**Hand-over after the customer visit: uncrewed patrol and survey boat, 24 ft**

The customer patrols harbour approaches and surveys the coast beside them. Crews are short, and the work is long, wet and dull. They want an uncrewed surface vessel of the 24 ft class that runs by itself or under remote command. They will take about twelve a year. It is a premium product: price matters less than coming home.

**What it must do**
- Carry 500 kg of changeable mission equipment, bolted down under cover and reached from above.
- Make 35 knots fully loaded, and cover 180 nautical miles at that speed.
- Work near swimmers, ropes and beaches, drawing no more than 0.6 m.
- Stop quickly from full speed, and manoeuvre astern.
- Stop when told by a button on board or by radio, even if one stop circuit has failed.
- Let a 100 kg technician climb aboard from the water at the stern.

**What it must fit**
- A storage bay 8.5 m long, 3 m wide and 3.5 m high.
- The quay crane: 3,000 kg with fuel and equipment, on one hook.
- The customer's dome radar: 510 mm across, 223 mm high, with four M8 threads underneath on 233 by 141.5 mm. It must see ahead and to both sides.
- Their day and thermal camera, held by four M6 screws on a 236 mm circle, above everything that would block its view ahead.
- Two satellite heading antennas with 5/8-11 studs, at least 4 m apart.

**Conditions**
Salt water, spray, hard landings off waves, and months between overhauls. Electrics are 24 V and sealed to IP67. Everything that needs regular service must be reachable without taking the boat apart.

# The design

Sizes are in millimetres. X runs aft from the bow, y to starboard, z up from the keel.

**1. What the sea does at 35 knots**

35 knots is 18 m/s. Water stopped dead by a flat face presses with ½ × 1,025 × 18² = 166 kPa. For landings off a wave I take 4.7 g, or 30 kPa on the bottom. Fuel adds about 250 kg and equipment 500 kg. My dry budget is 1,650 kg, but adding up the pieces gives about 1,900 kg, so I size the lift for 2,650 kg.

**2. Nothing may hang below the keel**

The hull alone draws an estimated 520 of the permitted 600. A propeller on a leg would have 80 left, which is no room for a propeller. So a waterjet sits at the stern, with its grated intake flush in the bottom. The stern platform covers the nozzle and gives the technician a place to stand.

A 184 kW diesel at 3,800 rpm gives 184,000 / 398 = 462 N m. Estimated drag is 5.2 kN, or 5.2 × 18 = 94 kW of useful work. The jet must therefore turn half the engine's power into thrust. Its estimated 5.7 kN leaves 0.5 kN in hand.

**3. A hull for twelve boats a year**

A moulded hull needs a mould that twelve boats a year would hardly repay. Steel plate half as thick as the aluminium would still weigh 1.46 times as much. On about 826 kg of hull, deck and platform that adds 380 kg and breaks the crane limit.

So the hull is welded 5052-H32 plate: 6 on bottom and chine, 4 on sides and deck. Each hull plate is straight along one direction, so it can be rolled without stretching. The bottom rises at 22° and the sides flare at 15°.

Stringers are 80 by 6. With the plating, each has 12.9 cm³ and sees 500 / 12.9 = 39 MPa in a slam, where I allow 45.

The bow ends in two prongs with a notch 360 wide between them. Its walls take the full 166 kPa, so they are 8 thick. Three webs in each prong leave spans of 170 at most: 0.166 × 170² / (2 × 8²) = 37 MPa.

**4. Equipment low down, under flush lids**

On deck, 500 kg would stand 580 higher than on rails below it. That would raise the loaded boat's centre of gravity by 500 × 580 / 2,650 = 109. So four 40 by 80 by 4 box rails of 6061-T6 run under the two payload lids, with M8 threads every 100.

The worst case is the whole load on the middle of one rail's 490 span: 23 kN × 0.49 / 8 = 1.4 kN m. On 17.8 cm³ that is 79 MPa, against a yield of 105 at the welds.

The control electronics stand on shock mounts over the starboard pair of rails, so heavy equipment goes to port and the boat must be trimmed for it.

Each payload lid closes on a 16 thick sponge gasket in a 10 gap, a squeeze of 37%. A gutter outside the gasket drains overboard through the shoulder plates. Frames of 30 by 60 tube keep the lids from bowing off the gasket.

**5. Steering and stopping with one stream**

The nozzle swings 30° each way. The stream resists with 360 N m. At 75 bar the 40/25 ram pulls 5.7 kN on a lever of about 121 at full lock, which gives 690 N m. Pushing, the same ram would be much stronger than the cast tiller needs, so a 55 bar port valve limits it to 5.5 MPa × 1,257 mm² = 6.9 kN.

A split bucket turns the stream forward to stop the boat. It needs 1,130 N m at full power and 35 knots. Its ram pushes 9.4 kN on 131, or 1,230 N m, and 1,480 N m at the 90 bar relief. The rated margin is only 9%.

Both rams react on a 20 thick insert in the transom, backed by a beam and two posts. Nozzle and bucket turn on 316 pins in phenolic bushes. The most loaded of these four bushes bears 31,000 / (28 × 40) = 28 MPa, against 45 allowed.

**6. Sensors that don't stand in each other's way**

One mast, 1,520 over the deck, carries radar and cameras. The radar sits on a wing ahead of the mast, 970 over the deck. The camera sits above and behind it, and its axis is 590 over the dome's top. A radar on the mast's top would see all round, but would stand in front of the camera. The cost is a radar blind sector of about 55° astern, which a fixed camera watches.

The heading antennas stand on printed nylon pedestals at bow and stern, 4,900 apart.

**7. Two ways to stop**

One stop circuit fails if its relay sticks. So the deck button, the radio stop and the fire switch each have a contact in two loops. Loop A drops clutch, fuel and hydraulics; loop B drops the engine's own run line. Either stops the boat, and bilge pumps and radios stay alive.

**8. Bought parts, cables and hoses**

Engine with gearbox, jet, rams, pumps, batteries, sensors, latches and most hinges are bought. A 12 V battery starts the engine; two more in series feed the 24 V circuits. In the side trays, power cables run to starboard and signals to port, through sealed transits in the bulkheads. The tank holds 892 × 402 × 848 = 304 litres.

**Making**
- Plate: laser-cut, then folded or rolled where needed. No press tools.
- Edges: the laser leaves them square, and paint would wear there first. Where hands, ropes or swimmers can touch them, they are rounded before painting, to a radius of 2, or to half the thickness of thinner plate. The model draws them square.
- Gunwales, beams and lid frames: 6063-T6 tube, sawn or roll-bent.
- Pins, and the bushes of nozzle and bucket: turned. Links: laser-cut 316.
- Fenders: hollow EPDM profile, screwed on so that they can be replaced.
- Antenna pedestals and fan hoods: printed nylon.

**Assembly and service**
1. Stand keel, bulkheads and frames; slot in stringers; add transom, engine girders and plating.
2. Fit rails, lifting lugs, soles and the tested tank, then weld on deck, casing, shoulders and platform. Round the edges that can be touched, then paint.
3. Bolt and dowel the jet intake, then build the pump onto it from astern.
4. Fit the bilge pumps, since one lies under the gearbox. Then lower the engine through one engine hatch, slide it to the centreline and couple it.
5. Fit batteries, electronics and hoses; bolt on the finished mast; hang lids; screw on fenders.

Batteries, filters, engine and control electronics are reached through lids. The impeller comes out astern, with the boat ashore.

**Check against the brief**
The model below still lacks the changes asked for here. Dampers, engine bay framing, the bucket ram's margin, the intake's bars, the last IP67 units and the customer's answers on the 12 V engine and on alternator, radar and camera hold up its release.
- Storage bay: met. 7,315 long over fender and ladder feet, 2,580 wide, 3,073 high, which leaves 427 for a cradle.
- 500 kg of equipment: met by the rails, at 79 MPa; the frames under them and the trim to be tested.
- 35 knots: to be tested; thrust margin 0.5 kN.
- 180 nautical miles: to be tested. At 48 l/h, 285 usable litres give about 208.
- Draught 0.6 m: to be tested; estimate 0.52.
- Swimmers, ropes and beaches: not shown. There is no open propeller, but the intake's bars leave gaps of 34 to 40, and a thin rope can pass them to the impeller. Closer bars must be tried against the jet's flow, and the loads of grounding worked out.
- Running by itself or by remote command: computer, radio and sensors are in the model; the control software is to be tested.
- Crane, 3,000 kg: about 2,650 estimated; weight and lifting lugs to be tested. My own dry budget is missed by some 250 kg.
- Quick stop and astern: not shown. The bucket ram's 9% in hand rests on a calculated 1,130 N m, so that moment must be measured before release, and a bigger ram fitted if it proves higher; stopping distance to be tested.
- Stop with one circuit failed: provided, to be tested on each boat.
- Boarding at 100 kg: met by the platform's beams. With all of it on the ladder's pivot, 366 beyond the knee, one beam sees 981 × 366 / 14,000 = 26 MPa, against a yield of about 55 at its welds; the ladder and its feet to be tested.
- Radar view: met ahead and to both sides.
- Camera view ahead: met. Two whip aerials stand close beside it.
- Mountings for radar, camera and heading antennas: met, to the given patterns and threads.
- Antennas 4 m apart: met, 4.9 m.
- 24 V: met, except for the engine's 12 V circuits and the 230 V shore charger. Whether the engine may stay at 12 V is a question for the customer; a 24 V starter would take a fourth battery, for which there is no room left beside the tank.
- IP67: missed so far. Computer, radio, gateway, junction boxes and deck stations are rated, and so are fans, pumps, fuel and ram valves, lights and aerials. The power panel, the payload socket on the bow, the control box's sockets, the clamps on the battery posts, and the engine's starter, controller and clutch valve are not. The control box is made, not bought, so its seal is to be tested. The panel needs an IP67 case that also sheds its chargers' heat, and the others must be swapped for sealed ones. The engine's alternator needs cooling air, and radar and camera are the customer's own, so the customer must say whether these three may stay as they are.
- Hard landings: missed on paper, and to be tested once cured. I estimate local peaks of 43 to 50 MPa in the engine bay, where I allow 45. The floors and half frames there must be stiffened until all peaks stay under 45, which adds weight.
- Salt water, spray and months between overhauls: to be tested. By estimate, the pump housing's 260 g of anodes lose 175 g a year.
- Service access: met through the lids for batteries, filters, engine and control electronics; the jet's anodes and impeller need the boat ashore, and access to the bilge pump under the gearbox is to be tested.
- Price, and the hours for twelve boats a year: not costed.

One more weak spot must go. The engine bay's air slots have no dampers, so the extinguisher holds 4 kg where the bay needs 2.9. The gas can still leak out too soon, so the slots need dampers that shut on discharge and leave the engine enough air when open.

design.py (build123d, millimetres) builds the pieces and their assembly, and ends with product, the parts list, where each made piece names the folder of its shop programs. Part 1 of 7:

FILE: design.py
"""Uncrewed surface vessel, 24 ft: a welded aluminium planing hull with a diesel, a waterjet and a sensor mast.

X runs aft from the bow, Y to starboard, Z up from the keel. Hull plates are lofted in the boat's frame, to starboard.
Fittings stand on their own mounting face.
"""

import math
from functools import cache

from build123d import *


# Hull lines
TRANSOM_X, HALF_BEAM = 6150, 1245
GUNWALE_Z, SHEER_Z, DECK_Z, CASING_Z = 880, 960, 1100, 1195
NOTCH_X, NOTCH_Y, NOTCH_TOP_Y = 495, 188, 230
SHEER = [(70, NOTCH_Y), (70, 310, 180), (330, 600, 1100), (850, 910, 2500), (1750, 1135, 5000), (2900, 1200, 20000), (4150, HALF_BEAM, 8000), (4400, HALF_BEAM)]
SHOULDER_RULE = Vector(170, -75, 136)
KEEL_Z, CHINE_Z, DEADRISE, FLARE = 15, 420, 22, 15  # under water
KEEL_LINE = [(-300, 930), (600, 280, 1800), (1500, 70, 3000), (2600, KEEL_Z, 12000), (6600, KEEL_Z)]
CHINE_LINE = [(-100, 790), (1200, 490, 5000), (2200, CHINE_Z, 10000), (6600, CHINE_Z)]
RISE = math.tan(math.radians(DEADRISE))
BOTTOM_RULE = Vector(0.25, 1, RISE)
SIDE_RULE = Vector(0.15, -math.tan(math.radians(FLARE)), -1)
BUTT_X, SHOULDER_BUTT_X = SHEER[-1][0], 4700
PLATE, BOTTOM_T, CHINE_T, KEEL_T, TRANSOM_T, LUG_T, BOSS_T, TRAY_T = 4, 6, 6, 10, 6, 12, 15, 2
UNDER_DECK, UNDER_CASING, INSIDE_TRANSOM = DECK_Z - PLATE, CASING_Z - PLATE, TRANSOM_X - TRANSOM_T
FOLD_R = 6
TOPLINE = [(82, SHEER_Z), (305, UNDER_DECK), (4290, UNDER_DECK), (4520, UNDER_CASING, FOLD_R), (6040, UNDER_CASING, FOLD_R), (6145, SHEER_Z)]
TUBE_W, TUBE_H, TUBE_WALL = 40, 80, 3  # gunwales and beams
GUNWALE_PLAY = 0.8  # the gunwale lies on the floor of its notches, and the weld closes this gap above it
FENDER_W, FENDER_H, FENDER_WALL, FENDER_R = 45, 88, 8, 16
NOSE_PAD, NOSE_PAD_L, NOSE_PAD_MITRE = (50, 40, FENDER_WALL, 10), 95, -30
# M8 screws clamp each fender's back under a strip in its hollow, into sealed rivet nuts; flush plugs close the driver's holes.
# A 4 kN rub pulls two screws with 3.2 kN each, a third of what a rivet nut holds
FENDER_STRIP, NOSE_STRIP, STRIP_END, FENDER_PITCH, FENDER_END, NOSE_SCREWS = (6, 30), (6, 20), 15, 300, 60, (22, 62)
RIVET_NUT_D, RIVET_NUT_L, RIVET_NUT_HEAD, FENDER_HOLE = 11, 22, (1.5, 15), 17
LANDING, NOTCH_FOLD_Z = 10, 975

# Framing
BULKHEADS = (NOTCH_X, 1710, 3175, 4280)
FRAMES, HALF_FRAMES = (1100, 2200, 2690, 3690), (4786, 5336, 5750)
FLOOR_Z, BOW_FLOOR_Z, KEEL_H = 440, 560, 100
FRAME_WEBS, FRAME_WAIST_Z, BILGE_RISE, FRAME_R = (435, 190, 125, 215), 900, 100, 80  # inboard of the widest point at floor, bilge, waist and head
FLOOR_HOLES, LIMBER_Y, LIMBER_D = ((150, 150, 160), (400, 105, 100)), 45, 40  # y, depth under the floor, diameter
HALF_FRAME_EDGE = [(735, FLOOR_Z), (790, 520, 60), (1050, 610, FRAME_R), (1085, 870, 60), (1150, SHEER_Z - LANDING)]
MAST_BEAM_Y, PUMP_BRACKET, PUMP_PITCH, PUMP_WELL_Y = 290, (102, 150), 116, (-250, 100)
SUMP_PAD, SUMP_SCREWS, MOUSE_HOLE_D, MOUSE_HOLE_LEAD = (200, 64), (180, 44), 30, 120  # a mouse hole lies so far ahead of each frame
# A wave at 35 knots puts 166 kPa on the back of the notch: 44 MPa in the bow bulkhead, 30 MPa in the stem post behind it
BOW_BULKHEAD_T, STEM_HEAD = 8, (55, 110)  # the post's width at the deck, and the height of its taper
BOW_BAY_X = NOTCH_X + BOW_BULKHEAD_T
# The notch's side walls are as thick, and three webs in each prong part them into spans of 170 at most: 37 MPa
PRONG_WEBS, PRONG_WEB_X = ((620, (435, 250), 20), (770, (355, 365), 170), (930, (355, 365), 170)), 130  # each web's height, and the place and diameter of its hole
# Four 4.8 m slings meet over HOOK_X, clear of the mast and the open lids. Each lug lies in its sling's plane: 14 kN at twice the loaded weight
HOOK_X, LUG_EYE_Z, LUG_EYE_D, LUG_R = 3900, 890, 26, 50
FORE_LUG = dict(y=803, reach=260, toe=(35, FLOOR_Z), head=(170, UNDER_DECK))  # toe and head: width and height
STERN_LUG = dict(y=760, reach=110, toe=(25, 500), head=(25, SHEER_Z - PLATE))
SOLE_Z, SOLE_Y, SOLE_WINDOWS, SHELF_Y = FLOOR_Z + PLATE, 760, ((3220, 3490), (3895, 4085)), (450, 780)
SHELF_WINDOW = ((4830, 5300), (480, 575))
BEARER_YS, BEARER_H, CHOCK, CLEAT_BACKING = (290, 620), 60, (50, 70), (140, 56)
EYE_BACKING, EYE_KNEE_TOE, RAIL_BACKING = (140, 80), (30, 610), ((-35, 35), (-11, 49))
STRINGER_H, STRINGER_T, KNEE_H, SLOT_PLAY = 80, 6, 120, 0.25  # 12.9 cm3 with the plating: 39 MPa under a slam's 500 N m, where welded 5052 is allowed 45
STRINGERS = {290: (BOW_BAY_X, BULKHEADS[3]), 540: (FRAMES[0] + PLATE, INSIDE_TRANSOM), 790: (BULKHEADS[1] + PLATE, INSIDE_TRANSOM)}
GIRDER_Y, GIRDER_T, BED_Z, BED_W, BAR_T = 290, 8, 230, 76, 20
DELTA_X, KEEL_END_X, SEAT_X, SEAT_Z = 4770, 4788, 5470, 95
# Floors under sump and gearbox, and the jet seat, tie the half frames across the boat: a 4.7 g landing (30 kPa) gives local peaks of 43 to 50 MPa.
# Each floor: x, its top on the centreline, and the half-width of that hollow
ENGINE_FLOORS, ENGINE_FLOOR_T, FLOOR_SHOULDER_Y, HALF_FRAME_T = ((KEEL_END_X, KEEL_H, 112), (5345, 175, 100)), 15, 155, 8
# The rams react on a thick insert in the transom, framed by a beam and by two posts on the engine beds.
# A crash stop (8.6 kN) gives 22 MPa and 0.3 mm; both rams at the relief valve's 11.3 kN give 44 MPa
TRANSOM_INSERT, TRANSOM_INSERT_T = (370, 650, 60), 20  # half-width, top and corner radius
POST_WIDTHS, POST_TOP, TRANSOM_BEAM_W, TRANSOM_BEAM_Z, TOE = (330, 130, 40), 940, 120, 620, 15  # a post's width at its foot, at the beam and at its top
INSIDE_INSERT, POST_HOLE = TRANSOM_X - TRANSOM_INSERT_T, (6005, 350, 120)
RAIL_YS, RAIL_HOLES = (250, 650, -250, -650), range(1850, 3100, 100)
RAIL_W, RAIL_H, RAIL_WALL = 40, 80, 4  # 500 kg at 4.7 g on the middle of one span: 80 MPa at the welds, which yield at 105
RAIL_TOP = FLOOR_Z + RAIL_H
TRAY_Y, TRAY_Z, TRAY_W, TRAY_H, LANE_PITCH = 975, 750, 110, 40, 24
LANE_Z, TIE_PITCH, TRANSIT, PORTHOLE_D = TRAY_Z + 21, 250, (100, 28), 200
TRANSIT_PLAY = 0.5  # all round a cable transit, filled by its sealant
CROSS_TRAY_X, TANK_TRAY_X, MAST_TRAY_X, MAST_TRAY_Z, MAST_TRAY_L = BULKHEADS[2] - TRAY_W / 2, 3820, 3700, 1400, 1080
GROMMET_D, FILL_GROMMET_D, VENT_GROMMET_D, SKIN_HOLE, RAM_HOLE, EXHAUST_HOLE, GLAND_HOLE, LEAD_HOLE = 44, 60, 34, 42.5, 40.5, 100.5, 16.5, 12

# Deck hatches, starboard outlines
BOW_HATCH = [(835, 145), (835, 660), (1635, 926), (1635, 145)]
PAYLOAD_HATCH = [(1930, 135), (1930, 945), (2668, 979), (3085, 816), (3085, 135)]
BATTERY_HATCH = [(3260, 445), (3260, 1077), (4238, 1122), (4238, 445)]
HATCHES = (BOW_HATCH, PAYLOAD_HATCH, BATTERY_HATCH)
LID_GAP, LID_R, DRAIN_W = 4, 20, 24
RIM_IN, RIM_OUT, GUTTER_H, LEDGE_IN, COAMING_OUT, COAMING_H = 12, 37, 15, 56, 38, 8
GASKET_EDGES, GASKET_T, GASKET_SET, CAM_T = (42, 52), 10, GUTTER_H - COAMING_H, 10
LEDGE_Z = UNDER_DECK - GUTTER_H - PLATE
LONG_RIB_AT, SHORT_RIB_AT, BOW_RIB_AT = (3350, (600, 840)), (1000, 450), (955, (250, 602))
LID_RIB, LONG_RIB, SHORT_RIB, BOW_RIB = (40, 25, 2), 800, 480, 565
# Each payload lid has a deep frame close inside its gasket, from the hinges to the latches
LID_FRAME, LID_RAIL, LID_BAR, LID_SPUR = (30, 60, 2), 970, 530, 210
PORT_FRAME_AT, PORT_RAIL_Y, SPUR_X = (2023, 231), 660, 2690  # the rails' fore ends and the frame's inner edge, the outer rail, and the spur to the lid's corner
STARBOARD_FRAME_AT, MIDDLE_RAIL_Y, FRAME_KNUCKLE, LATCH_BAR_X = (2046, 206), 540, (2720, 858), 2900
CORNER_RAIL, CORNER_TURN = 310, 21
PAYLOAD_GASKET_EDGES, PAYLOAD_GASKET_T, PAYLOAD_COAMING_H = (41, 53), 16, 5
CATCH_TRAVEL, CATCH_REACH, BOLT_DEPTHS, CATCH_SLEEVE = 18, 41, (10, 20), (0, 30, 15)  # the bolt's tip and faces, and where its cable enters
KEEPER_X, KEEPER_YS, KEEPER_BITE, BOW_CATCH_HOLES = 897, (250, 585), 13, (28, 58)
RELEASE_PAD, EAR_T = (140, 108), 3
RELEASE_TURN, RELEASE_LEVER, RELEASE_SCREWS, RELEASE_DRUM_R, LATCH_DRUM_R = 60, 130, (96, 64), 17.2, 11.5  # each drum winds in CATCH_TRAVEL
LATCH_HOLE, LATCH_INSET = 60.5, 120
DECK_HINGE = dict(reach=44, width=42, hole=(26, 11), d=5)
ENGINE_HINGE = dict(reach=58, width=64, hole=(48, 20), d=6)
KNUCKLE_D, KNUCKLE_Z, LEAF_T, LID_OPEN = 12, 6.5, 4, 80
PAYLOAD_LIDS_OPEN, BATTERY_LID_OPEN = (172, 162), 104  # the payload lids fold over until they lie on a cleat and on the grab rail
GOOSENECK_AT, GOOSENECK_YS, GOOSENECK_R, GOOSENECK_ARM = (1688, 1052), (330, 720), (125, 161), 258
LID_LUG_T, LID_LUG_W, LID_LUG_REACH = 6, 56, BULKHEADS[1] - GOOSENECK_AT[0]
BOW_STRUT_ENDS, BOW_STRUT_Y = ((FRAMES[0] + PLATE + LID_LUG_REACH, 560), (1435, UNDER_DECK - LID_LUG_REACH)), 620
BATTERY_STRUT_ENDS = ((1130, 820), (660, UNDER_DECK - LID_LUG_REACH))

# Engine lids
ENGINE_LID_X, SPINE_Y, SKIRT_Z = (4590, 5980), 60, 1000
SCOOP_XS, SCOOP_Y, SCOOP_T, COWL_T = (4825, 5450), 135, 3, 3
COWL_LAP, COWL_SCREW_YS = 12, range(230, 1001, 385)
SCOOP = [(0, UNDER_CASING), (130, 1140, 7), (160, 1035, 4), (425, 1163, 4), (431, UNDER_CASING)]
AIR_SLOT_YS, AIR_SLOT_L = range(230, 1050, 155), 135
AIR_SLOT_W, COWL_SLOT_W, COWL_SLOT_AT = 50, 34, 0.56  # a cowl's slots reach down to its floor, so that it drains
SPRAY_LIP_H, FAN_SLOT_Y, FAN_SEAL_W = 18, AIR_SLOT_YS[3], 15
ENGINE_HINGE_XS, CATCH_XS, CATCH_Z, CATCH_PITCH = (4715, 5290, 5865), (4747, 5380), 1048, 100
ENGINE_GUTTER_H, ENGINE_GASKET_T = 6, 9
# Outer and inner edge of each frame: margin beyond the lid's ends, y at the spine, z at the skirt
ENGINE_RIM, ENGINE_LEDGE, ENGINE_GASKET = ((34, 26, 968), (LID_GAP, 56, 992)), ((34, 26, 966), (-32, 98, 1020)), ((-18, 84, 1011), (-28, 94, 1020))
ENGINE_RIB_Y, ENGINE_RIB_H, SPINE_BAR_H = (140, 1085), 30, (15, 45)
STRUT_FOOT, STRUT_HEAD = (1120, 820), (400, 1150)

# Platform
PLATFORM = [(TRANSOM_X, HALF_BEAM), (6957, 1178), (7255, 937), (7255, -937), (6957, -1178)]
STERN_X, PLATFORM_BEAM_YS, BEAM_Z = PLATFORM[2][0], (330, 760, -330, -760), SHEER_Z - PLATE - TUBE_H / 2
COVER_X, COVER_L, COVER_W, COVER_T = 6480, 360, 470, 6
COVER_RIM, COVER_SCREWS, ADAPTER_BOLTS = 30, (6, 7), (80, 137)
PLATFORM_KNEE, KNEE_HOLES, ADAPTER, HOOP_X = (800, 380), ((170, -135, 140), (350, -105, 110), (500, -75, 70)), (105, 180), 7022  # knee and adapter
LADDER_Y, LADDER_HALF, LADDER_X, LADDER_Z, STILE_D, LADDER_T = -735, 141, (6985, 7340), 985, 32, 5
LADDER_PIVOT_X = STERN_X + FENDER_W + STILE_D / 2
HOOP, HOOP_D, HOOP_WALL = [(0, 0), (0, 300, 80), (258, 232, 130), (258, 0)], 22, 2
GRAB_SPAN, GRAB_H, GRAB_D, GRAB_TAP = 530, 70, 22, 20
GRAB_RAIL = [(-GRAB_SPAN / 2, 0), (-GRAB_SPAN / 2, GRAB_H, 35), (GRAB_SPAN / 2, GRAB_H, 35), (GRAB_SPAN / 2, 0)]

# Mast: height, nose, half-width of the nose, half-width, back
MAST_FOOT, MAST_HEAD = (DECK_Z + 2, 3130, 110, 305, 4232), (2612, 3387, 140, 192, 3979)
MAST_T, CROWN_T, STEP_T, STEP_H = 3, 8, 12, 100
WING_Z, CROWN_Z = 2070, MAST_HEAD[0] + CROWN_T
WING_WAY_XS, WING_WAY_Z, CROWN_WAY_Z = (3520, 3960), WING_Z - 70, CROWN_Z - 45  # cable ways
HAND_HOLE_D, HAND_HOLES_AT = 110, ((140, 90), (350, 115))  # along and inside the crown's edge
DUCT_D, DUCT_PITCH, DUCT_TAIL, AERIAL_PCD, AERIAL_SCREWS = 63, 88, 60, 56, (96, 96)  # battery bay vents and aerial plate
WING, WING_EDGE, WING_SLOPE = [(2740, 0), (2740, 120, 8), (3990, 825, 8), (4300, 825)], 30, 0.44
CROWN, CROWN_EDGE, CROWN_SLOPE = [(3300, 0), (3300, 95, 8), (3343, 200, 8), (3480, 318, 8), (4200, 469)], 20, 0.72
MAST_BOLT_XS, MAST_BOLT_YS, MAST_BOLT_Z = range(3405, 4200, 190), (-180, 0, 180), 1165
RADAR_X, RADAR_D, RADAR_H, RADAR_BOLTS = 2980, 510, 223, (233, 141.5)
CAMERA_X, CAMERA_D, CAMERA_PCD, BALL_D, BALL_H = 3460, 222, 236, 184, 263
RADAR_SEAM, RADAR_FLOOR, PANEL_TILT, TONGUE = 70, 26, 10, (100, 156)

# Printed brackets and light fittings
PEDESTAL_FLANGE, PEDESTAL_SCREWS, PEDESTAL_POST, FLANGE_R, FLANGE_T = (96, 124), (70, 104), (88, 52), 10, 6
WEDGE_FLANGE, WEDGE_SCREWS, STERN_POST, QUARTER_POST = ((-65, 105), (-68, 68)), (100, 118), (60, 90), (84, 102)
PANEL_FLANGE, PANEL_BOLTS, PANEL_SEAT_T, LOOKOUT_SCREWS, SOCKET_SCREWS = (128, 176), (100, 152), 5, (56, 118), (120, 120)
BEACON_PITCH, LIGHT_PITCH, POLE_PITCH, FILL_PITCH, INLET_PITCH, EYE_PITCH, EYE_PAD_T = 84, 76, 70, 70, 62, (84, 46), 6
ANTENNA_THREAD = dict(d=15.875, pitch=25.4 / 11)  # 5/8-11 UNC survey mount
PRINT_WALL, INSERT_D, INSERT_HOLE, INSERT_L = 4, 22, 21.9, 22  # the insert's knurl stands 0.5 proud and melts in; it is left undrawn
AERIAL_STUD, AERIAL_STUD_L = 12, CROWN_T + BOSS_T

# Drive line
SHAFT_Z, GEARBOX_X, JET_FLANGE_X, FLANGE_D, FLANGE_PCD = 300, 5520, 5700, 130, 100
ENGINE_FEET_X, MOUNT_PITCH, FOOT_Z, FOOT_T = (4640, 5250), 140, 330, 15
INTAKE_X, INTAKE_L, JET_BORE, JET_FLANGE_D, JET_PCD, JET_FLANGE_T = 5840, 480, 246, 330, 298, 16
IMPELLER_X, IMPELLER_L, IMPELLER_D, BLADE_WRAP, STATOR_X = 6400, 120, 245, -100, 6540
# The intake passes through the transom, and the impeller housing is centred in it and bolted to it, metal to metal
JET_FACE_X, JET_PILOT_D, JET_PILOT_L, JET_HOLE = TRANSOM_X + 14, 262, 5, JET_FLANGE_D + 4
SEAL_PLATE_D, SEAL_PLATE_T, SEAL_PCD, SEAL_CORD, SEAL_CHAMFER, SEAL_HOLE_DEPTH = 378, 10, 360, 6, 8.3, 16
GRATE_X, GRATE_HALF, GRATE_SCREW_XS, RAMP_X, LIP_X = (5520, 6092), 133, (5535, 6070), 5560, 5985
# Hard over at full power the stream turns the intake on its seat with 7.05 kN m. Eighteen M10 bolts at 19 kN grip with 3.8 kN each, where the corner ones need 3.2.
# Four dowels, reamed once the jet is lined up, would bear it without friction: 75 MPa in shear, 55 on the seat
INTAKE_BOLT_XS, INTAKE_BOLT_Y, INTAKE_FLANGE_T = range(5575, 6100, 60), 150, 15
DOWEL_XS, DOWEL_D, DOWEL_L = (5535, 6095), 12, 28
NOZZLE_X, NOZZLE_BOSS, TILLER, STEER_Z, JET_D, NOZZLE_D = 6830, 145, 140, 500, 136, 142
BUCKET_X, BUCKET_Z, BUCKET_BOSS, BUCKET_SWING, BUCKET_LEVER, LEVER_ANGLE = 6620, SHAFT_Z, 200, 70, 160, 125
# One of the bucket's two ducts in plan, from the splitter to the lip: its stream leaves forward, 25 degrees outboard and 10 down, under the transom
BUCKET_DUCT, BUCKET_MOUTH, BUCKET_PITCH, BUCKET_H, BUCKET_WALL = [(0, 0), (63, 30, 120), (180, 233, 85), (55, 291)], 396, 10, 176, 8
BUCKET_LINK, LINK_T, LINK_W, LINK_EYE, LINK_BORE, LINK_PLAY = 285, 10, 42, 23, 20, 0.2
RAM_CLOSED, RAM_STROKE, RAM_BOLTS, EYE_T = 85, 200, 58, 20
# The steering ram is stopped past full lock and short of the stator, with no load on the tiller: going out by its own gland, coming in by the links' forks on the transom
STEER_TRAVEL, FORK_GAP, FORK_PRONG, FORK_ROOT, FORK_SLANT = 75, 48, 12, 24, 2.7  # travel to each side; the forks are slanted so that they land square
STEER_LINK, FORK_L = NOZZLE_X - TRANSOM_X - RAM_CLOSED - RAM_STROKE + STEER_TRAVEL, RAM_CLOSED + RAM_STROKE - 2 * STEER_TRAVEL
# At most, a pair of links carries 11.3 kN, the nozzle's upper pin 9 kN and the bucket's port pin 31 kN (full power, hard over, 35 knots).
# Link pins are in double shear. The others stand in sockets at their full diameter, so that their threads only retain them.
# In that order the pins bend with 75, 48 and 80 MPa, and the bushes bear 28, 13 and 28 MPa.
PIVOT_SOCKET, BUCKET_SOCKET = 25, 42
PIVOT_BUSH, BUCKET_BUSH = dict(bore=30.3, seat=36, flange=46, flange_t=1.5, length=24), dict(bore=40.3, seat=46, flange=60, flange_t=1.5, length=28)
CHEEK_Y, CHEEK_T = BUCKET_BOSS + 2, BUCKET_BUSH["length"]
NOZZLE_LUG = NOZZLE_BOSS + 2
HEAD_GAP = 1.5  # the end play of nozzle and bucket stops on their bush flanges, so the stainless heads stay clear of the castings
PIN, PIN_HOLE = dict(d=15.9, length=10.4, thread=10, thread_l=20, flats=22, head=7), 16
LINK_PIN = dict(d=19.9, length=EYE_T + 2 * LINK_T + 4 * LINK_PLAY, thread=10, thread_l=18, flats=30, head=8)
PIVOT = dict(d=29.95, length=PIVOT_SOCKET + NOZZLE_LUG - NOZZLE_BOSS + PIVOT_BUSH["length"] + HEAD_GAP, thread=16, thread_l=20, flats=41, head=8)
BUCKET_PIN = dict(d=39.95, length=BUCKET_SOCKET + CHEEK_Y - BUCKET_BOSS + CHEEK_T + HEAD_GAP, thread=24, thread_l=26, flats=50, head=10)
BUSH_PRESS, LINK_BUSH_PRESS = 0.14, 0.08  # a bush's bore closes by its press
RELIEF, RELIEF_ROOT, LEAD_IN, HEAD_CHAMFER = 3, 0.78, 0.5, 2.5
RISER = [(0, 0), (0, 450, 90), (205, 290)]  # the exhaust's crest lies 340 over the waterline
VENT_D, VENT_WALL, VENT_L, VENT_FLANGE, VENT_PITCH, FAN_D, FAN_L, FAN_SOCKET = 100, 2, 470, (160, 120), (130, 90), 112, 140, 25
GUARD, GUARD_PITCH, ANODE_PITCH, EXHAUST_PITCH = (165, 75, 200), 140, 100, 140  # the guard's rise, foot and width
JET_ANODE, JET_ANODE_PITCH, JET_ANODE_FLOOR, JET_ANODE_TAP = (80, 32, 20), 48, 8, 15

# Tank, batteries and electronics
# At the 20 kPa proof pressure the top, which is tied to the baffles, sees 50 MPa and the ends 45
TANK_X, TANK_Y, TANK_H, TANK_END_T, TANK_PAD, TANK_PAD_SET = (3260, 4120), 450, 410, 6, 5, 4.4
BAFFLE_XS, BAFFLE_TAB_YS, BAFFLE_TAB = (3546, 3833), range(-270, 271, 135), 60
# Nuts on four tie rods draw the straps down with 2 kN each, against 1.5 kN when the full tank rebounds at 2 g; they take up 10 mm of error in its height
STRAP_ROD_Y, STRAP_ROD_L, STRAP_END, STRAP_BEARER_W, STRAP_NUT_H = TANK_Y + 25, 480, 25, 70, 8.4
CHOCK_PAD_H = 50  # two pads a side bear 0.36 MPa at 1 g
TANK_Z, TANK_PAD_W, BAFFLE_HOLES, BAFFLE_NOTCHES = SOLE_Z + TANK_PAD, 80, (270, 150), (380, 90)  # y and diameter
TANK_TOP = TANK_Z + TANK_H
FILL_D, NECK_WALL, NECK_SLOPE, NECK_L, NECK_DIP = 38, 3, 30, 165, 45  # the neck slants through the top, and so much of it lies beyond
NECK_GROOVES, NECK_GROOVE = range(10, 50, 10), (2, 0.6)  # a grooved spud to ISO 10088: from its end; width and depth
TANK_THREAD, VENT_THREAD, FITTING_PITCH, TANK_PORT_D = 14, 22, 1.5, 140  # ISO 9974 ports
FEED_AT, PICKUP_HEAD, PICKUP_PLATE_D = (4040, 358), 24, 60  # the valve unscrews from the pickup below deck; the pickup draws out through a deck plate
BATTERY, STRAP_T, STRAP_W, STRAP_PAD, FUSE_H = (330, 172, 215), 3, 50, (200, 40), 12  # BCI group 31
TERMINALS = [(x, 55, BATTERY[2] + 20) for x in (130, -130)]
EQUIPMENT_X, EQUIPMENT_Y, BOBBIN_H = (2260, 3000), (215, 685), 30
EQUIPMENT_Z = RAIL_TOP + RIVET_NUT_HEAD[0] + BOBBIN_H + PLATE
BOX, BOX_WALL, BOX_FLOOR, BOX_R, BOX_LID_T = (190, 140, 50), 12, 10, 10, 3
BOX_ROOM, BOX_GASKET_T, BOX_GASKET_SET = (BOX[0] - 2 * BOX_WALL, BOX[1] - 2 * BOX_WALL), 2, 1.6
BOARD, BOARD_R, BOARD_HOLES, BOARD_HOLE_D, SPACER_H = (150, 100, 1.6), 4, (136, 86), 3.2, 8
BOX_LID_HOLES = [(x, y) for x in (-80, 0, 80) for y in (-64, 64)]
BOX_FEET, BOX_SOCKET_YS, BOX_SOCKET_Z = (80, 128), (-39, -13, 13, 39), 34
BOARD_PLUG_X, LID_HOLE_DEPTH, SPACER_HOLE_DEPTH, FOOT_HOLE_DEPTH = 55, 14, 7.5, 18
COMPUTER, RADIO, INERTIAL, JUNCTION, POWER_PANEL = (280, 170, 90), (240, 140, 60), (90, 70, 40), (280, 160, 80), (360, 190, 230)
GATEWAY, PLUG_H, PLUG_PITCH = (100, 70, 45), 14, 30
POWER_SCREWS, PACK_SCREWS, FILTER_PITCH, MUFFLER_PITCH, STRAINER_PITCH, FOOT_PITCH = (384, 150), (360, 190), 140, 216, 190, 180
PILOT = 3.4  # for 4.2 tapping screws
CLEAR = {3: 3.4, 4: 4.5, 5: 5.5, 6: 6.6, 8: 9, 10: 11, 12: 13.5, 16: 17.5}
CLINCH_HOLE = 8.7
WASHER_T = {4: 1, 5: 1.2, 6: 1.6, 10: 2.5}  # ISO 7093, under every head or nut that bears on plastic

SUB = Mode.SUBTRACT
UP, DOWN, AFT, AHEAD = (0, 0, 1), (0, 0, -1), (1, 0, 0), (-1, 0, 0)


# ---------------------------------------------------------------- lines and features

def legs(corners):
    """Each inner corner (x, y, radius) of a line, with its two unit legs and the length that its rounding takes from them."""
    points = [Vector(*c[:2]) for c in corners]
    for before, at, after, corner in zip(points, points[1:], points[2:], corners[1:]):
        a, b = (at - before).normalized(), (after - at).normalized()
        yield at, a, b, (corner[2] if len(corner) > 2 else 0) * math.tan(math.radians(a.get_angle(b)) / 2)


def rounded_line(corners, closed=False):
    """Straights and tangent arcs through corners."""
    turns = list(legs([corners[-1], *corners, corners[0]] if closed else corners))
    edges, last = [], turns[-1][0] + turns[-1][2] * turns[-1][3] if closed else Vector(*corners[0][:2])
    for at, a, b, reach in turns:
        edges.append(Edge.make_line(last, at - a * reach))
        last = at + b * reach
        if reach:
            edges.append(Edge.make_tangent_arc(at - a * reach, a, last))
    return Wire(edges if closed else [*edges, Edge.make_line(last, Vector(*corners[-1][:2]))])


def outline(corners):
    return Face(rounded_line(corners, closed=True))


def beside(corners, gap):
    """The parallel line, gap to the left."""
    left = lambda v: Vector(-v.Y, v.X)
    turns = list(legs(corners))
    line = [tuple(Vector(*corners[0][:2]) + left(turns[0][1]) * gap)[:2]]
    for (at, a, b, reach), corner in zip(turns, corners[1:]):
        p = at + (left(a) + left(b)) * (gap / (1 + a.dot(b)))
        line.append((p.X, p.Y, corner[2] - math.copysign(1, a.cross(b).Z) * gap if reach else 0))
    return [*line, tuple(Vector(*corners[-1][:2]) + left(turns[-1][2]) * gap)[:2]]


def grown(corners, gap, radius):
    """A clockwise outline, larger by gap all round."""
    return outline([(x, y, radius) for x, y, _ in beside([corners[-1], *corners, corners[0]], gap)[1:-1]])


def band(corners, thickness):
    """The section of a folded strip that lies to the left of a line."""
    return [*corners, *beside(corners, thickness)[::-1]]


def prism(plane, corners, start, end):
    return Solid.extrude(plane.offset(start) * outline(corners), plane.z_dir * (end - start))


def block(x0, x1, y0, y1, z0, z1, r=0):
    return prism(Plane.XY, [(x0, y0, r), (x1, y0, r), (x1, y1, r), (x0, y1, r)], z0, z1)


def cylinder(a, b, d):
    way = Vector(b) - Vector(a)
    return Solid.make_cylinder(d / 2, way.length, Plane(a, z_dir=way))


def turned(profile, plane=Plane.XY):
    """A profile of (radius, height, rounding) revolved about a plane's normal."""
    return plane.location * Solid.revolve(Plane.XZ * outline(profile), 360, Axis.Z)


def hexagon(flats, z0, z1):
    return prism(Plane.XY, [polar(flats / math.sqrt(3), 60 * k) for k in range(6)], z0, z1)


def polar(radius, angle, centre=(0, 0)):
    return centre[0] + radius * math.cos(math.radians(angle)), centre[1] + radius * math.sin(math.radians(angle))


def drill(places, d, depth):
    """Holes in the part that is being built, down the Z axis of each place."""
    with Locations(*places):
        Hole(d / 2, depth)


def pierce(holes):
    """Round holes (x, y, diameter) in the sketch that is being built."""
    for x, y, d in holes:
        with Locations((x, y)):
            Circle(d / 2, mode=SUB)


def panel(xs, ys, r=0, mode=Mode.ADD):
    """A rectangle between limits, in the sketch that is being built."""
    size = abs(xs[1] - xs[0]), abs(ys[1] - ys[0])
    with Locations((sum(xs) / 2, sum(ys) / 2)):
        if r:
            RectangleRounded(*size, r, mode=mode)
        else:
            Rectangle(*size, mode=mode)


def on(places, *spots):
    """Spots, given as points or places, repeated on each of several places."""
    return [place * (spot if isinstance(spot, Location) else Pos(*spot)) for place in places for spot in spots]


def grid(length, width, z=0):
    return [Pos(x * length / 2, y * width / 2, z) for x in (-1, 1) for y in (-1, 1)]


def pair(pitch, z=0):
    return [Pos(x * pitch / 2, 0, z) for x in (-1, 1)]


def circle_of(count, pcd, z=0):
    return [Pos(*polar(pcd / 2, (k + 0.5) * 360 / count), z) for k in range(count)]


def under(places, depth):
    """The same places on the far side of a wall, facing the other way."""
    return [place * Pos(0, 0, -depth) * Rot(180, 0, 0) for place in places]


def facing(at, normal, along=(1, 0, 0)):
    normal = Vector(normal).normalized()
    return Plane(at, x_dir=Vector(along) - normal * normal.dot(Vector(along)), z_dir=normal).location


def to_port(v):
    return Vector(v.X, -v.Y, v.Z)


def either_side(place):
    """A place to starboard and its twin to port."""
    plane = Plane(place)
    return [place, facing(to_port(plane.origin), to_port(plane.z_dir), to_port(plane.x_dir))]


def both(part, normal=None):
    """A flat piece to starboard, and the same piece turned over to port."""
    middle = Plane(part.center(), z_dir=normal or part.faces().sort_by(SortBy.AREA)[-1].normal_at())
    twin = Plane(to_port(middle.origin), x_dir=to_port(middle.x_dir), z_dir=-to_port(middle.z_dir))
    return [Location() * part, twin.location * middle.location.inverse() * part]


def at_each(places, part):
    return [place * part for place in places]


# ---------------------------------------------------------------- where the fittings stand

def on_deck(x, y, turn=0):
    return Pos(x, y, DECK_Z) * Rot(0, 0, turn)


def on_topline(k, y, z):
    """A place outside the casing's slope number k, X running aft."""
    (x0, z0, *_), (x1, z1, *_) = TOPLINE[k:k + 2]
    return facing((x0 + (x1 - x0) * (z - z0) / (z1 - z0), y, z), (z0 - z1, 0, x1 - x0)) * Pos(0, 0, PLATE)


def shoulder_y(z):
    return HALF_BEAM - LANDING + (z - SHEER_Z) * SHOULDER_RULE.Y / SHOULDER_RULE.Z


def on_transom(y, z):
    return facing((TRANSOM_X, y, z), (1, 0, 0), (0, 1, 0))


def on_bulkhead(k, y, z):
    return facing((BULKHEADS[k], y, z), AHEAD, (0, 1, 0))


def on_bow_side(along, drop):
    """A place outside the flat between the two rolls of the starboard bow, below the gunwale."""
    a, b = (Vector(x, y, GUNWALE_Z) for x, y, _ in beside(SHEER, -LANDING)[3:5])
    way = (b - a).normalized()
    return facing(a + way * along + SIDE_RULE * drop, way.cross(SIDE_RULE)) * Pos(0, 0, PLATE)


def on_scoop(x, y):
    """The middle of the slotted wall of the scoop that begins at x; Y runs up the wall."""
    (x0, z0), (x1, z1, _) = SCOOP[:2]
    return facing((x + (x0 + x1) / 2, y, (z0 + z1) / 2), (z0 - z1, 0, x1 - x0), (0, 1, 0))


def on_shaft(x):
    return facing((x, 0, SHAFT_Z), (1, 0, 0), (0, 1, 0))


def mast_at(z):
    """Nose, half-width of the nose, half-width and back of the mast at a height."""
    return [a + (b - a) * (z - MAST_FOOT[0]) / (MAST_HEAD[0] - MAST_FOOT[0]) for a, b in zip(MAST_FOOT[1:], MAST_HEAD[1:])]


def on_mast_side(x, z):
    return facing((x, mast_at(z)[2], z), (0, MAST_HEAD[0] - MAST_FOOT[0], MAST_FOOT[3] - MAST_HEAD[3]))


def on_mast_back(y, z):
    return facing((mast_at(z)[3], y, z), (MAST_HEAD[0] - MAST_FOOT[0], 0, MAST_FOOT[4] - MAST_HEAD[4]), (0, 1, 0)) * Pos(0, 0, MAST_T)


def on_mast_nose(y, z):
    return facing((mast_at(z)[0], y, z), (MAST_FOOT[0] - MAST_HEAD[0], 0, MAST_HEAD[1] - MAST_FOOT[1]), (0, 1, 0))


def soffit_plane(edge, z, slope):
    """The upper face of the plate that falls inboard from an edge of the wing or crown; its normal points down."""
    a, b = Vector(*edge[0][:2], z), Vector(*edge[1][:2], z)
    way = (b - a).normalized()
    return Plane(a, x_dir=way, z_dir=(-way.Y * slope, way.X * slope, -1))


def latch_place(hatch, x):
    """A latch inside a lid's outer edge, its cam pointing at that edge."""
    inner = beside(hatch, -LATCH_INSET)[1:-1]
    (x0, y0, _), (x1, y1, _) = inner[-2:] if x > inner[-2][0] else inner[:2]
    return on_deck(x, y0 + (y1 - y0) * (x - x0) / (x1 - x0), 90 + math.degrees(math.atan2(y1 - y0, x1 - x0)))


def strut_size(hinge, foot, head, angle):
    """Closed length and stroke of a gas strut that ends its lid's swing at an angle."""
    length = math.dist(foot, head)
    return length, (Vector(*hinge) + (Vector(*head) - Vector(*hinge)).rotate(Axis.Z, angle) - Vector(*foot)).length - length


def athwartships(foot, head, xs):
    """The places of struts that lie ahead of the frames at xs, X along the strut."""
    return [facing((x, side * foot[0], foot[1]), (-1, 0, 0), (0, side * (head[0] - foot[0]), head[1] - foot[1])) for _, side in SIDES for x in xs]


def leaf_holes(hinge):
    return [Pos(hinge["hole"][0], side * hinge["hole"][1], LEAF_T) for side in (-1, 1)]


SIDES = (("starboard", 1), ("port", -1))
RAMP, AFT_SLOPE = 2, 4
SKIRT_NORMAL = Vector(0, SHOULDER_RULE.Z, -SHOULDER_RULE.Y).normalized()
MAST_BACK = Plane(on_mast_back(0, MAST_FOOT[0]) * Pos(0, 0, -MAST_T))
WING_SOFFIT = soffit_plane(WING[1:3], WING_Z - WING_EDGE, WING_SLOPE)
CROWN_SOFFIT = soffit_plane(CROWN[3:5], MAST_HEAD[0] - CROWN_EDGE, CROWN_SLOPE)
DELTA = Plane((DELTA_X, 0, KEEL_Z), x_dir=(SEAT_X - DELTA_X, 0, SEAT_Z - KEEL_Z), z_dir=(KEEL_Z - SEAT_Z, 0, SEAT_X - DELTA_X))

# A hinge's X points at its fixed leaf. Two to a lid: payload starboard, payload port, battery starboard, battery port.
DECK_HINGES = [*(on_deck(PAYLOAD_HATCH[0][0], y, 180) for y in (283, 825)), *(on_deck(x, -PAYLOAD_HATCH[0][1], 90) for x in (2050, 2960)),
               *(on_deck(x, side * BATTERY_HATCH[0][1], -90 * side) for _, side in SIDES for x in (3385, 4113))]
ENGINE_HINGES = [Pos(x, side * SPINE_Y, CASING_Z) * Rot(0, 0, -90 * side) for _, side in SIDES for x in ENGINE_HINGE_XS]
DECK_LEAVES, ENGINE_LEAVES = on(DECK_HINGES, Rot(0, 0, 180)), on(ENGINE_HINGES, Rot(0, 0, 180))
RIM_SCREWS, LID_SCREWS = on(DECK_HINGES, *leaf_holes(DECK_HINGE)), on(DECK_LEAVES, *leaf_holes(DECK_HINGE))
SPINE_SCREWS, ENGINE_LID_SCREWS = on(ENGINE_HINGES, *leaf_holes(ENGINE_HINGE)), on(ENGINE_LEAVES, *leaf_holes(ENGINE_HINGE))
LATCH_ROWS = [[on_deck(PAYLOAD_HATCH[-1][0] - LATCH_INSET, y) for y in (700, 450)],  # across from the starboard payload lid's hinges
              [either_side(latch_place(PAYLOAD_HATCH, x))[1] for x in (2035, 2416, 2947)], *([either_side(latch_place(BATTERY_HATCH, x))[k] for x in (3362, 3749, 4136)] for k in (0, 1))]
LID_LATCHES = sum(LATCH_ROWS, [])
BOW_LATCH_X = 950

# Bow and engine lids slam shut on two spring bolts each, which pull cables draw back against the gasket's load:
# from a latch in the foredeck (2.5 N m on its key), and from a lever under a battery lid (80 N). None needs power
BOW_LATCHES = either_side(on_deck(BOW_LATCH_X, 66))
BOW_CATCHES = [facing((KEEPER_X + KEEPER_BITE - CATCH_REACH, side * y, LEDGE_Z), DOWN, (0, -1, 0)) for _, side in SIDES for y in KEEPER_YS]
BOW_CATCH_SPOTS = [Pos(side * BOW_CATCH_HOLES[0], BOW_CATCH_HOLES[1], LEAF_T) for _, side in SIDES]
BOW_CATCH_SCREWS = on(BOW_CATCHES, *BOW_CATCH_SPOTS)
RELEASES = either_side(on_bulkhead(3, 520, 800) * Pos(0, 0, LUG_T) * Rot(0, 0, 180))
RELEASE_BOLTS = on(RELEASES, *grid(*RELEASE_SCREWS, EAR_T))
GOOSENECKS = [facing((GOOSENECK_AT[0], side * y + LINK_T / 2, GOOSENECK_AT[1]), (0, -1, 0)) for _, side in SIDES for y in GOOSENECK_YS]
CATCHES = [facing((x, side * shoulder_y(CATCH_Z), CATCH_Z), (0, -side * SKIRT_NORMAL.Y, -SKIRT_NORMAL.Z), (side, 0, 0)) for _, side in SIDES for x in CATCH_XS]
CATCH_BOLTS = under(on(CATCHES, *pair(CATCH_PITCH)), PLATE)
COWL_SCREWS = [Pos(x - COWL_LAP / 2, side * y, CASING_Z + COWL_T) for _, side in SIDES for x in SCOOP_XS for y in COWL_SCREW_YS]
ENGINE_STRUT = strut_size((SPINE_Y, CASING_Z + KNUCKLE_Z), STRUT_FOOT, STRUT_HEAD, LID_OPEN)
BOW_STRUT = strut_size(GOOSENECK_AT, *BOW_STRUT_ENDS, -LID_OPEN)
BATTERY_STRUT = strut_size((BATTERY_HATCH[0][1], DECK_Z + KNUCKLE_Z), *BATTERY_STRUT_ENDS, BATTERY_LID_OPEN)
STRUTS, BATTERY_STRUTS = athwartships(STRUT_FOOT, STRUT_HEAD, HALF_FRAMES[:2]), athwartships(*BATTERY_STRUT_ENDS, FRAMES[3:])
BOW_STRUTS = either_side(facing((BOW_STRUT_ENDS[0][0], BOW_STRUT_Y, BOW_STRUT_ENDS[0][1]), (0, 1, 0), Plane.XZ.from_local_coords(Vector(*BOW_STRUT_ENDS[1]) - Vector(*BOW_STRUT_ENDS[0]))))
STRUT_HEADS, BOW_HEADS, BATTERY_HEADS = (on(feet, (length, 0, 0)) for feet, (length, _) in ((STRUTS, ENGINE_STRUT), (BOW_STRUTS, BOW_STRUT), (BATTERY_STRUTS, BATTERY_STRUT)))
LID_LUGS = GOOSENECKS + [facing(pin.position, Plane(pin).z_dir, base) for pins, base in ((BOW_STRUTS, (-1, 0, 0)), (BOW_HEADS + BATTERY_HEADS, (0, 0, 1))) for pin in pins]

CLEATS = [*either_side(on_deck(608, 484, 42)), *either_side(on_deck(1790, 968, 11)), *either_side(on_topline(RAMP, 1062, 1128)), on_topline(AFT_SLOPE, -215, 1160) * Rot(0, 0, 90)]
GRAB_RAILS = [on_deck(2590, 86), *either_side(on_topline(AFT_SLOPE, 685, 1162) * Rot(0, 0, 90))]
CLEAT_PITCH = 44
CLEAT_FEET, RAIL_FEET = on(CLEATS, *pair(CLEAT_PITCH)), on(GRAB_RAILS, *pair(GRAB_SPAN))
RAIL_BACKINGS = under(RAIL_FEET[:4] + on(RAIL_FEET[4:], Rot(0, 0, 180)), PLATE)
COVER = Pos(COVER_X, 0, SHEER_Z)
COVER_SPOTS = [Pos((COVER_L - COVER_RIM) * (i / (COVER_SCREWS[0] - 1) - 0.5), (COVER_W - COVER_RIM) * (j / (COVER_SCREWS[1] - 1) - 0.5), COVER_T)
               for i in range(COVER_SCREWS[0]) for j in range(COVER_SCREWS[1]) if i in (0, COVER_SCREWS[0] - 1) or j in (0, COVER_SCREWS[1] - 1)]
ADAPTER_SPOTS = [Pos(u * ADAPTER_BOLTS[0], v * ADAPTER_BOLTS[1], COVER_T) for u, v in ((1, 0), (0, 1), (-1, 0), (0, -1))]
LADDER_BASES = [Pos(sum(LADDER_X) / 2, LADDER_Y + side * LADDER_HALF, SHEER_Z) * Rot(0, 0, 90 - 90 * side) for side in (1, -1)]
LADDER_SPOTS = [Pos(x, 30, LADDER_T) for x in (-35, 35)]
LADDER_PINS = [facing((LADDER_PIVOT_X, LADDER_Y + side * LADDER_HALF, LADDER_Z), (0, -side, 0)) for side in (1, -1)]

BOW_PLATE, BOW_EYE, BOW_PEDESTAL, DECK_FILL = on_deck(615, 0), on_deck(660, 385), on_deck(1212, 0), on_deck(2954, -972)
STERN_PEDESTAL, QUARTERS = on_topline(AFT_SLOPE, 0, 1110), either_side(on_topline(AFT_SLOPE, 1050, 1085))
PEDESTAL_H, STERN_ANTENNA, QUARTER_TOP = 160, (6111, 1335), (6100, 1165)
ANTENNAS = [BOW_PEDESTAL * Pos(0, 0, PEDESTAL_H), Pos(STERN_ANTENNA[0], 0, STERN_ANTENNA[1]) * Rot(0, 0, -90)]
START_STATION, STOP_STATION = (Pos(QUARTER_TOP[0], place.position.Y, QUARTER_TOP[1]) * Rot(0, 0, 90) for place in QUARTERS)
NOSE_GLAND = facing((CROWN[0][0], 60, CROWN_WAY_Z), (-1, 0, 0), (0, 1, 0))
DECK_GLANDS, SHORE_INLET = [on_deck(1348, -50), on_topline(AFT_SLOPE, -115, 1110), on_deck(525, 351), NOSE_GLAND], on_topline(AFT_SLOPE, -345, 1140)
MAST_BOLTS = [*(either_side(on_mast_side(x, MAST_BOLT_Z))[k] for k in (0, 1) for x in MAST_BOLT_XS), *(on_mast_back(y, MAST_BOLT_Z) for y in MAST_BOLT_YS)]
RADAR, CAMERA, LOOKOUT = Pos(RADAR_X, 0, WING_Z), Pos(CAMERA_X, 0, CROWN_Z), Pos(3222, 0, CROWN_Z)
RADAR_SCREWS = under(on([RADAR], *grid(*RADAR_BOLTS)), PLATE)
BEACONS, HORN = either_side(Pos(4018, 760, WING_Z) * Rot(0, 0, 45)), Pos(3250, -140, WING_Z) * Rot(0, 0, 60)
WHIPS, PUCKS, STUB = either_side(Pos(3497, 250, CROWN_Z)), either_side(Pos(3904, 329, CROWN_Z)), Pos(3749, 330, CROWN_Z)
POLE_LIGHT, PANEL_FOOT = Pos(3696, 0, CROWN_Z), Pos(3895, 0, CROWN_Z)
PANEL = PANEL_FOOT * Pos(40, 0, 55) * Rot(0, PANEL_TILT, 0)
PANEL_SPOTS, FOOT_BOLTS = on([Pos(-30, 0, 0)], *grid(60, 70)), on([PANEL_FOOT], *grid(*PANEL_BOLTS, FLANGE_T))
MAST_HATCHES = [on_mast_side(3760, 1350), on_mast_side(3720, 2260)]  # the ways to the plugs in the mast's foot, and to wing and crown
HAND_HOLES = [either_side(CROWN_SOFFIT.location * Pos(*at, MAST_T))[k] for k in (0, 1) for at in HAND_HOLES_AT]  # under the aerials' plugs
MAST_TRAY = either_side(on_mast_side(MAST_TRAY_X, MAST_TRAY_Z))[1] * Pos(0, 0, -MAST_T - TRAY_H) * Rot(0, 0, 90)
# The battery bay breathes through the mast: 26 cm2 in to its sole and out from its top, where EN 50272 asks 21
DUCT_SPIGOTS, MAST_VENTS = [on_deck(3220, -85, 45), on_deck(4030, -130)], [on_mast_side(x, 1640) for x in (3560, 4030)]
AERIAL_PLATE = on_deck(3480, 0)
AERIAL_SOCKETS = on([AERIAL_PLATE], *circle_of(5, AERIAL_PCD))
SIDE_LIGHTS, STERN_LIGHT = either_side(on_mast_side(3405, 1520)), on_mast_back(0, 2470)
FIXED_CAMERAS = [on_mast_back(0, 2280), *either_side(WING_SOFFIT.location * Pos(515, 62, MAST_T) * Rot(0, 0, 180))]

# Drive line and transom
ENGINE = Pos(GEARBOX_X, 0, SHAFT_Z)
JET, NOZZLE, BUCKET = Pos(0, 0, SHAFT_Z), Pos(NOZZLE_X, 0, SHAFT_Z), Pos(BUCKET_X, 0, BUCKET_Z)
RAISED_MOUTH = Rot(0, -BUCKET_SWING, 0) * Pos(BUCKET_MOUTH, 0, 0) * Rot(0, -BUCKET_PITCH, 0)
# Their bushes insulate nozzle and bucket from the pump, so each casting has anodes of its own, on bare seats. The stainless pins go in with jointing compound.
# Impeller, shaft and wear ring draw about 50 mA, or 175 g a year, from the housing's 260 g
HOUSING_ANODES, NOZZLE_ANODES = either_side(facing((6330, JET_BORE / 2 + 21, 0), (0, 1, 0))), [facing((95, 0, -100), DOWN)]
BUCKET_ANODES = either_side(RAISED_MOUTH * facing((-150, CHEEK_Y + CHEEK_T, 106), (0, 1, 0)) * Rot(0, 0, -BUCKET_PITCH))
JET_ANODES, ANODE_SPOTS = on([JET], *HOUSING_ANODES) + on([NOZZLE], *NOZZLE_ANODES) + on([BUCKET], *BUCKET_ANODES), pair(JET_ANODE_PITCH)
ANODE_SCREWS = on(JET_ANODES, *pair(JET_ANODE_PITCH, JET_ANODE_FLOOR))
MOUNTS = [Pos(x, side * GIRDER_Y, BED_Z) for _, side in SIDES for x in ENGINE_FEET_X]
MOUNT_BOLTS = on(MOUNTS, *pair(MOUNT_PITCH, 6))
GUARD_X = (GEARBOX_X + JET_FLANGE_X) / 2
GUARD_BOLTS = on([Pos(GUARD_X, side * GIRDER_Y, BED_Z) for _, side in SIDES], *pair(GUARD_PITCH, STRAP_T))
FLANGE_BOLTS = on([on_shaft(GEARBOX_X), on_shaft(JET_FLANGE_X) * Rot(180, 0, 0)], *circle_of(4, FLANGE_PCD, 10))
INTAKE_BOLTS, INTAKE_DOWELS = ([Pos(x, side * INTAKE_BOLT_Y, SEAT_Z + BAR_T + INTAKE_FLANGE_T) for _, side in SIDES for x in xs] for xs in (INTAKE_BOLT_XS, DOWEL_XS))
GRATE_SCREWS = under([Pos(x, side * 60, SEAT_Z + 9) for _, side in SIDES for x in GRATE_SCREW_XS], 0)
SEAL_SCREWS = on([on_shaft(TRANSOM_X)], *circle_of(8, SEAL_PCD, SEAL_PLATE_T))
TRANSOM_BOLTS = on([on_shaft(JET_FACE_X)], *circle_of(8, JET_PCD, JET_FLANGE_T))
STATOR_BOLTS = on([on_shaft(STATOR_X)], *circle_of(8, JET_PCD, JET_FLANGE_T))
PIVOTS = [*(facing((NOZZLE_X, 0, SHAFT_Z + s * NOZZLE_BOSS), (0, 0, s)) for s in (1, -1)), *(facing((BUCKET_X, s * BUCKET_BOSS, BUCKET_Z), (0, s, 0)) for s in (1, -1))]
LEVER_X, LEVER_Z = polar(BUCKET_LEVER, LEVER_ANGLE, (BUCKET_X, BUCKET_Z))
PIN_SEATS = on(PIVOTS[:2], (0, 0, -PIVOT_SOCKET)) + on(PIVOTS[2:], (0, 0, -BUCKET_SOCKET))
LEVER_Y = CHEEK_Y + (CHEEK_T + EYE_T) / 2
LINK_ENDS = [Pos(NOZZLE_X, TILLER, STEER_Z + EYE_T / 2), facing((LEVER_X, -LEVER_Y, LEVER_Z), (0, -1, 0))]
ROD_ENDS = [end * Pos(-length, 0, 0) for end, length in zip(LINK_ENDS, (STEER_LINK, BUCKET_LINK))]
LINK_LAYERS = [Pos(0, 0, LINK_PLAY), Pos(0, 0, -EYE_T - LINK_PLAY - LINK_T)]  # a link on each side of the eyes
LINK_PINS = on(LINK_ENDS + ROD_ENDS, (0, 0, -EYE_T - LINK_T - 2 * LINK_PLAY))
RAMS = [on_transom(*tuple((end * Pos(0, 0, -EYE_T / 2)).position)[1:]) for end in ROD_ENDS]
RAM_SCREWS = on(RAMS, *grid(RAM_BOLTS, RAM_BOLTS))
ANODES, EXHAUST = [on_transom(side * 560, 345) for _, side in SIDES], on_transom(570, SOLE_Z + 115)
ANODE_BOLTS = on(ANODES, *pair(ANODE_PITCH, 12)) + on([EXHAUST], *pair(EXHAUST_PITCH, 12))
BILGE_YS = (-615, -535, -455, 220)
BILGE_OUTLETS, DRAIN_PLUG = [on_bow_side(412, 90), *(on_transom(y, 800) for y in BILGE_YS)], on_transom(235, 165)
BOTTOM_HOLES = either_side(facing((4520, 420, KEEL_Z + 420 * RISE), (0, -RISE, 1)))

# Below deck
# Each bay has a pump beside the keel, which starts at 50 deep. Under way the engine bay's water runs aft, to a low pump behind the flywheel that starts at 33.
PUMP_Y, PUMP_Z = -(KEEL_T + PUMP_BRACKET[0]) / 2, KEEL_Z + (KEEL_T / 2 + PUMP_BRACKET[0]) * RISE + BOTTOM_T
PUMPS = [Pos(x, PUMP_Y, PUMP_Z + rocker) * Rot(0, 0, 90) for x, rocker in ((1620, 70), (2940, 0), (4200, 0), (4365, 0))]
SUMP_PUMP = DELTA.location * Pos(532, -25, BOTTOM_T + GIRDER_T) * Rot(0, 0, 90)
BATTERIES = [Pos(x, y, SOLE_Z + STRAP_T) for x, y in ((3430, 650), (3430, -650), (3920, -650))]
BATTERY_STRAP_PITCH = BATTERY[0] + 60
TANK_STRAPS = [Pos(x + PLATE / 2, 0, SOLE_Z) * Rot(0, 0, 90) for x in BAFFLE_XS]
STRAP_FEET = [Pos(x + PLATE / 2, side * STRAP_ROD_Y, SOLE_Z) * Rot(0, 0, 90 - 90 * side) for x in BAFFLE_XS for _, side in SIDES]
STRAP_RISE = TANK_H + 2 * TANK_PAD
STRAP_HEADS = on(STRAP_FEET, (0, 0, STRAP_RISE + LUG_T))
FUEL_LANES = [FEED_AT[1] - k * LANE_PITCH for k in range(4)]  # feed, valve lead, sender lead and spill
TANK_BOSSES = [Pos(FEED_AT[0], y, TANK_TOP) for y in FUEL_LANES[::3]]
PICKUP, FUEL_VALVE = on(TANK_BOSSES[:1], (0, 0, BOSS_T), (0, 0, BOSS_T + PICKUP_HEAD))
VENT_BOSSES = [Pos(3295, -390, TANK_TOP) * Rot(0, 0, -90), Pos(3930, FUEL_LANES[2], TANK_TOP)]  # vent and level sender
TANK_PORTS = [Pos(x, y, TANK_TOP) for x, y in ((3400, 345), (3680, 345), (3990, -345))]  # one to a cell, beside the battery hatches
NECK = Pos(3365, -340, TANK_TOP) * Rot(90 - NECK_SLOPE, 0, 0) * Pos(0, 0, -NECK_DIP)
RAIL_NUTS = [Pos(x, y, RAIL_TOP) for y in RAIL_YS for x in RAIL_HOLES]
BOBBINS = [Pos(x, y, RAIL_TOP + RIVET_NUT_HEAD[0]) for x in (2350, 2950) for y in RAIL_YS[:2]]
CONTROL_AT, COMPUTER_AT, RADIO_AT, INERTIAL_AT = (Pos(x, y, EQUIPMENT_Z) for x, y in ((2810, 400), (2530, 570), (2510, 340), (2810, 590)))
BOX_SOCKETS = [CONTROL_AT * facing((BOX[0] / 2, y, BOX_SOCKET_Z), (1, 0, 0), (0, 1, 0)) for y in BOX_SOCKET_YS]
CASE_SCREWS = under([*(place * spot for place, size in ((COMPUTER_AT, COMPUTER), (RADIO_AT, RADIO), (INERTIAL_AT, INERTIAL)) for spot in grid(size[0] - 24, size[1] - 24)), *on([CONTROL_AT], *grid(*BOX_FEET))], PLATE)
POWER_AT, HYDRAULICS_AT, STRAINER_AT, FILTER_AT, MUFFLER_AT, EXTINGUISHER_AT = (Pos(x, y, SOLE_Z) for x, y in ((3960, 640), (5900, -620), (4520, -640), (4480, 660), (5900, 570), (4675, 640)))
JUNCTIONS = [Pos(4960, 680, SOLE_Z), Pos(4960, -680, SOLE_Z), on_deck(3760, 0)]
GATEWAY_AT, EARTH = Pos(5225, -680, SOLE_Z), Pos(3720, 560, SOLE_Z)
# Each fan draws from the bilge. Its hood seals under one slot of an aft scoop, which two dividers in the cowl wall off from the inlets.
VENTS = [Pos(5510, side * FAN_SLOT_Y, SOLE_Z) for _, side in SIDES]
FAN_SEALS = [on_scoop(SCOOP_XS[1], side * FAN_SLOT_Y) * Pos(0, 0, -SCOOP_T - GASKET_SET) for _, side in SIDES]
FANS, VENT_SCREWS = on(VENTS, (0, 0, FLANGE_T + VENT_L - FAN_SOCKET)), on(VENTS, *grid(*VENT_PITCH, FLANGE_T))
FUSES, STRAP_PADS = on(BATTERIES, TERMINALS[0]), on(BATTERIES, (0, 0, BATTERY[2]))
# Units on the sole, the starboard shelf, the port shelf and the deck: M6 screws in clinch nuts
SOLE_SCREWS = [*on(BATTERIES, *pair(BATTERY_STRAP_PITCH)), *on([POWER_AT], *grid(*POWER_SCREWS, EAR_T)), EARTH * Pos(0, 0, EAR_T)]
STARBOARD_SCREWS = [place * spot for place, pitch in ((JUNCTIONS[0], JUNCTION[0] + 24), (FILTER_AT, FILTER_PITCH), (MUFFLER_AT * Rot(0, 0, 90), MUFFLER_PITCH), (EXTINGUISHER_AT * Rot(0, 0, 90), FOOT_PITCH)) for spot in pair(pitch, EAR_T)]
PORT_SCREWS = [*(place * spot for place, pitch in ((JUNCTIONS[1], JUNCTION[0] + 24), (STRAINER_AT, STRAINER_PITCH), (GATEWAY_AT, GATEWAY[0] + 24)) for spot in pair(pitch, EAR_T)), *on([HYDRAULICS_AT], *grid(*PACK_SCREWS, EAR_T))]
MAST_BOX_SCREWS = on(JUNCTIONS[2:], *pair(JUNCTION[0] + 24, EAR_T))
UNIT_SCREWS = SOLE_SCREWS + STARBOARD_SCREWS + PORT_SCREWS + MAST_BOX_SCREWS
# Light fittings: tapping screws through ears
BRACKET_SCREWS = on([BOW_PEDESTAL], *grid(*PEDESTAL_SCREWS, FLANGE_T)) + on([STERN_PEDESTAL, *QUARTERS], *grid(*WEDGE_SCREWS, FLANGE_T))
DECK_TAPPERS = [*on([BOW_PLATE], *grid(*SOCKET_SCREWS, EAR_T)), *on([DECK_FILL], *pair(FILL_PITCH, EAR_T)),
                *on([AERIAL_PLATE], *grid(*AERIAL_SCREWS, EAR_T)), *on(DUCT_SPIGOTS, *(Rot(0, 0, 90) * spot for spot in pair(DUCT_PITCH, EAR_T)))]
CASING_TAPPERS = on([SHORE_INLET], *pair(INLET_PITCH, EAR_T))
WING_TAPPERS = on([*BEACONS, HORN * Rot(0, 0, 90)], *pair(BEACON_PITCH, EAR_T))
CROWN_TAPPERS = [*on([LOOKOUT], *grid(*LOOKOUT_SCREWS, EAR_T)), *on([POLE_LIGHT * Rot(0, 0, 90)], *pair(POLE_PITCH, EAR_T))]
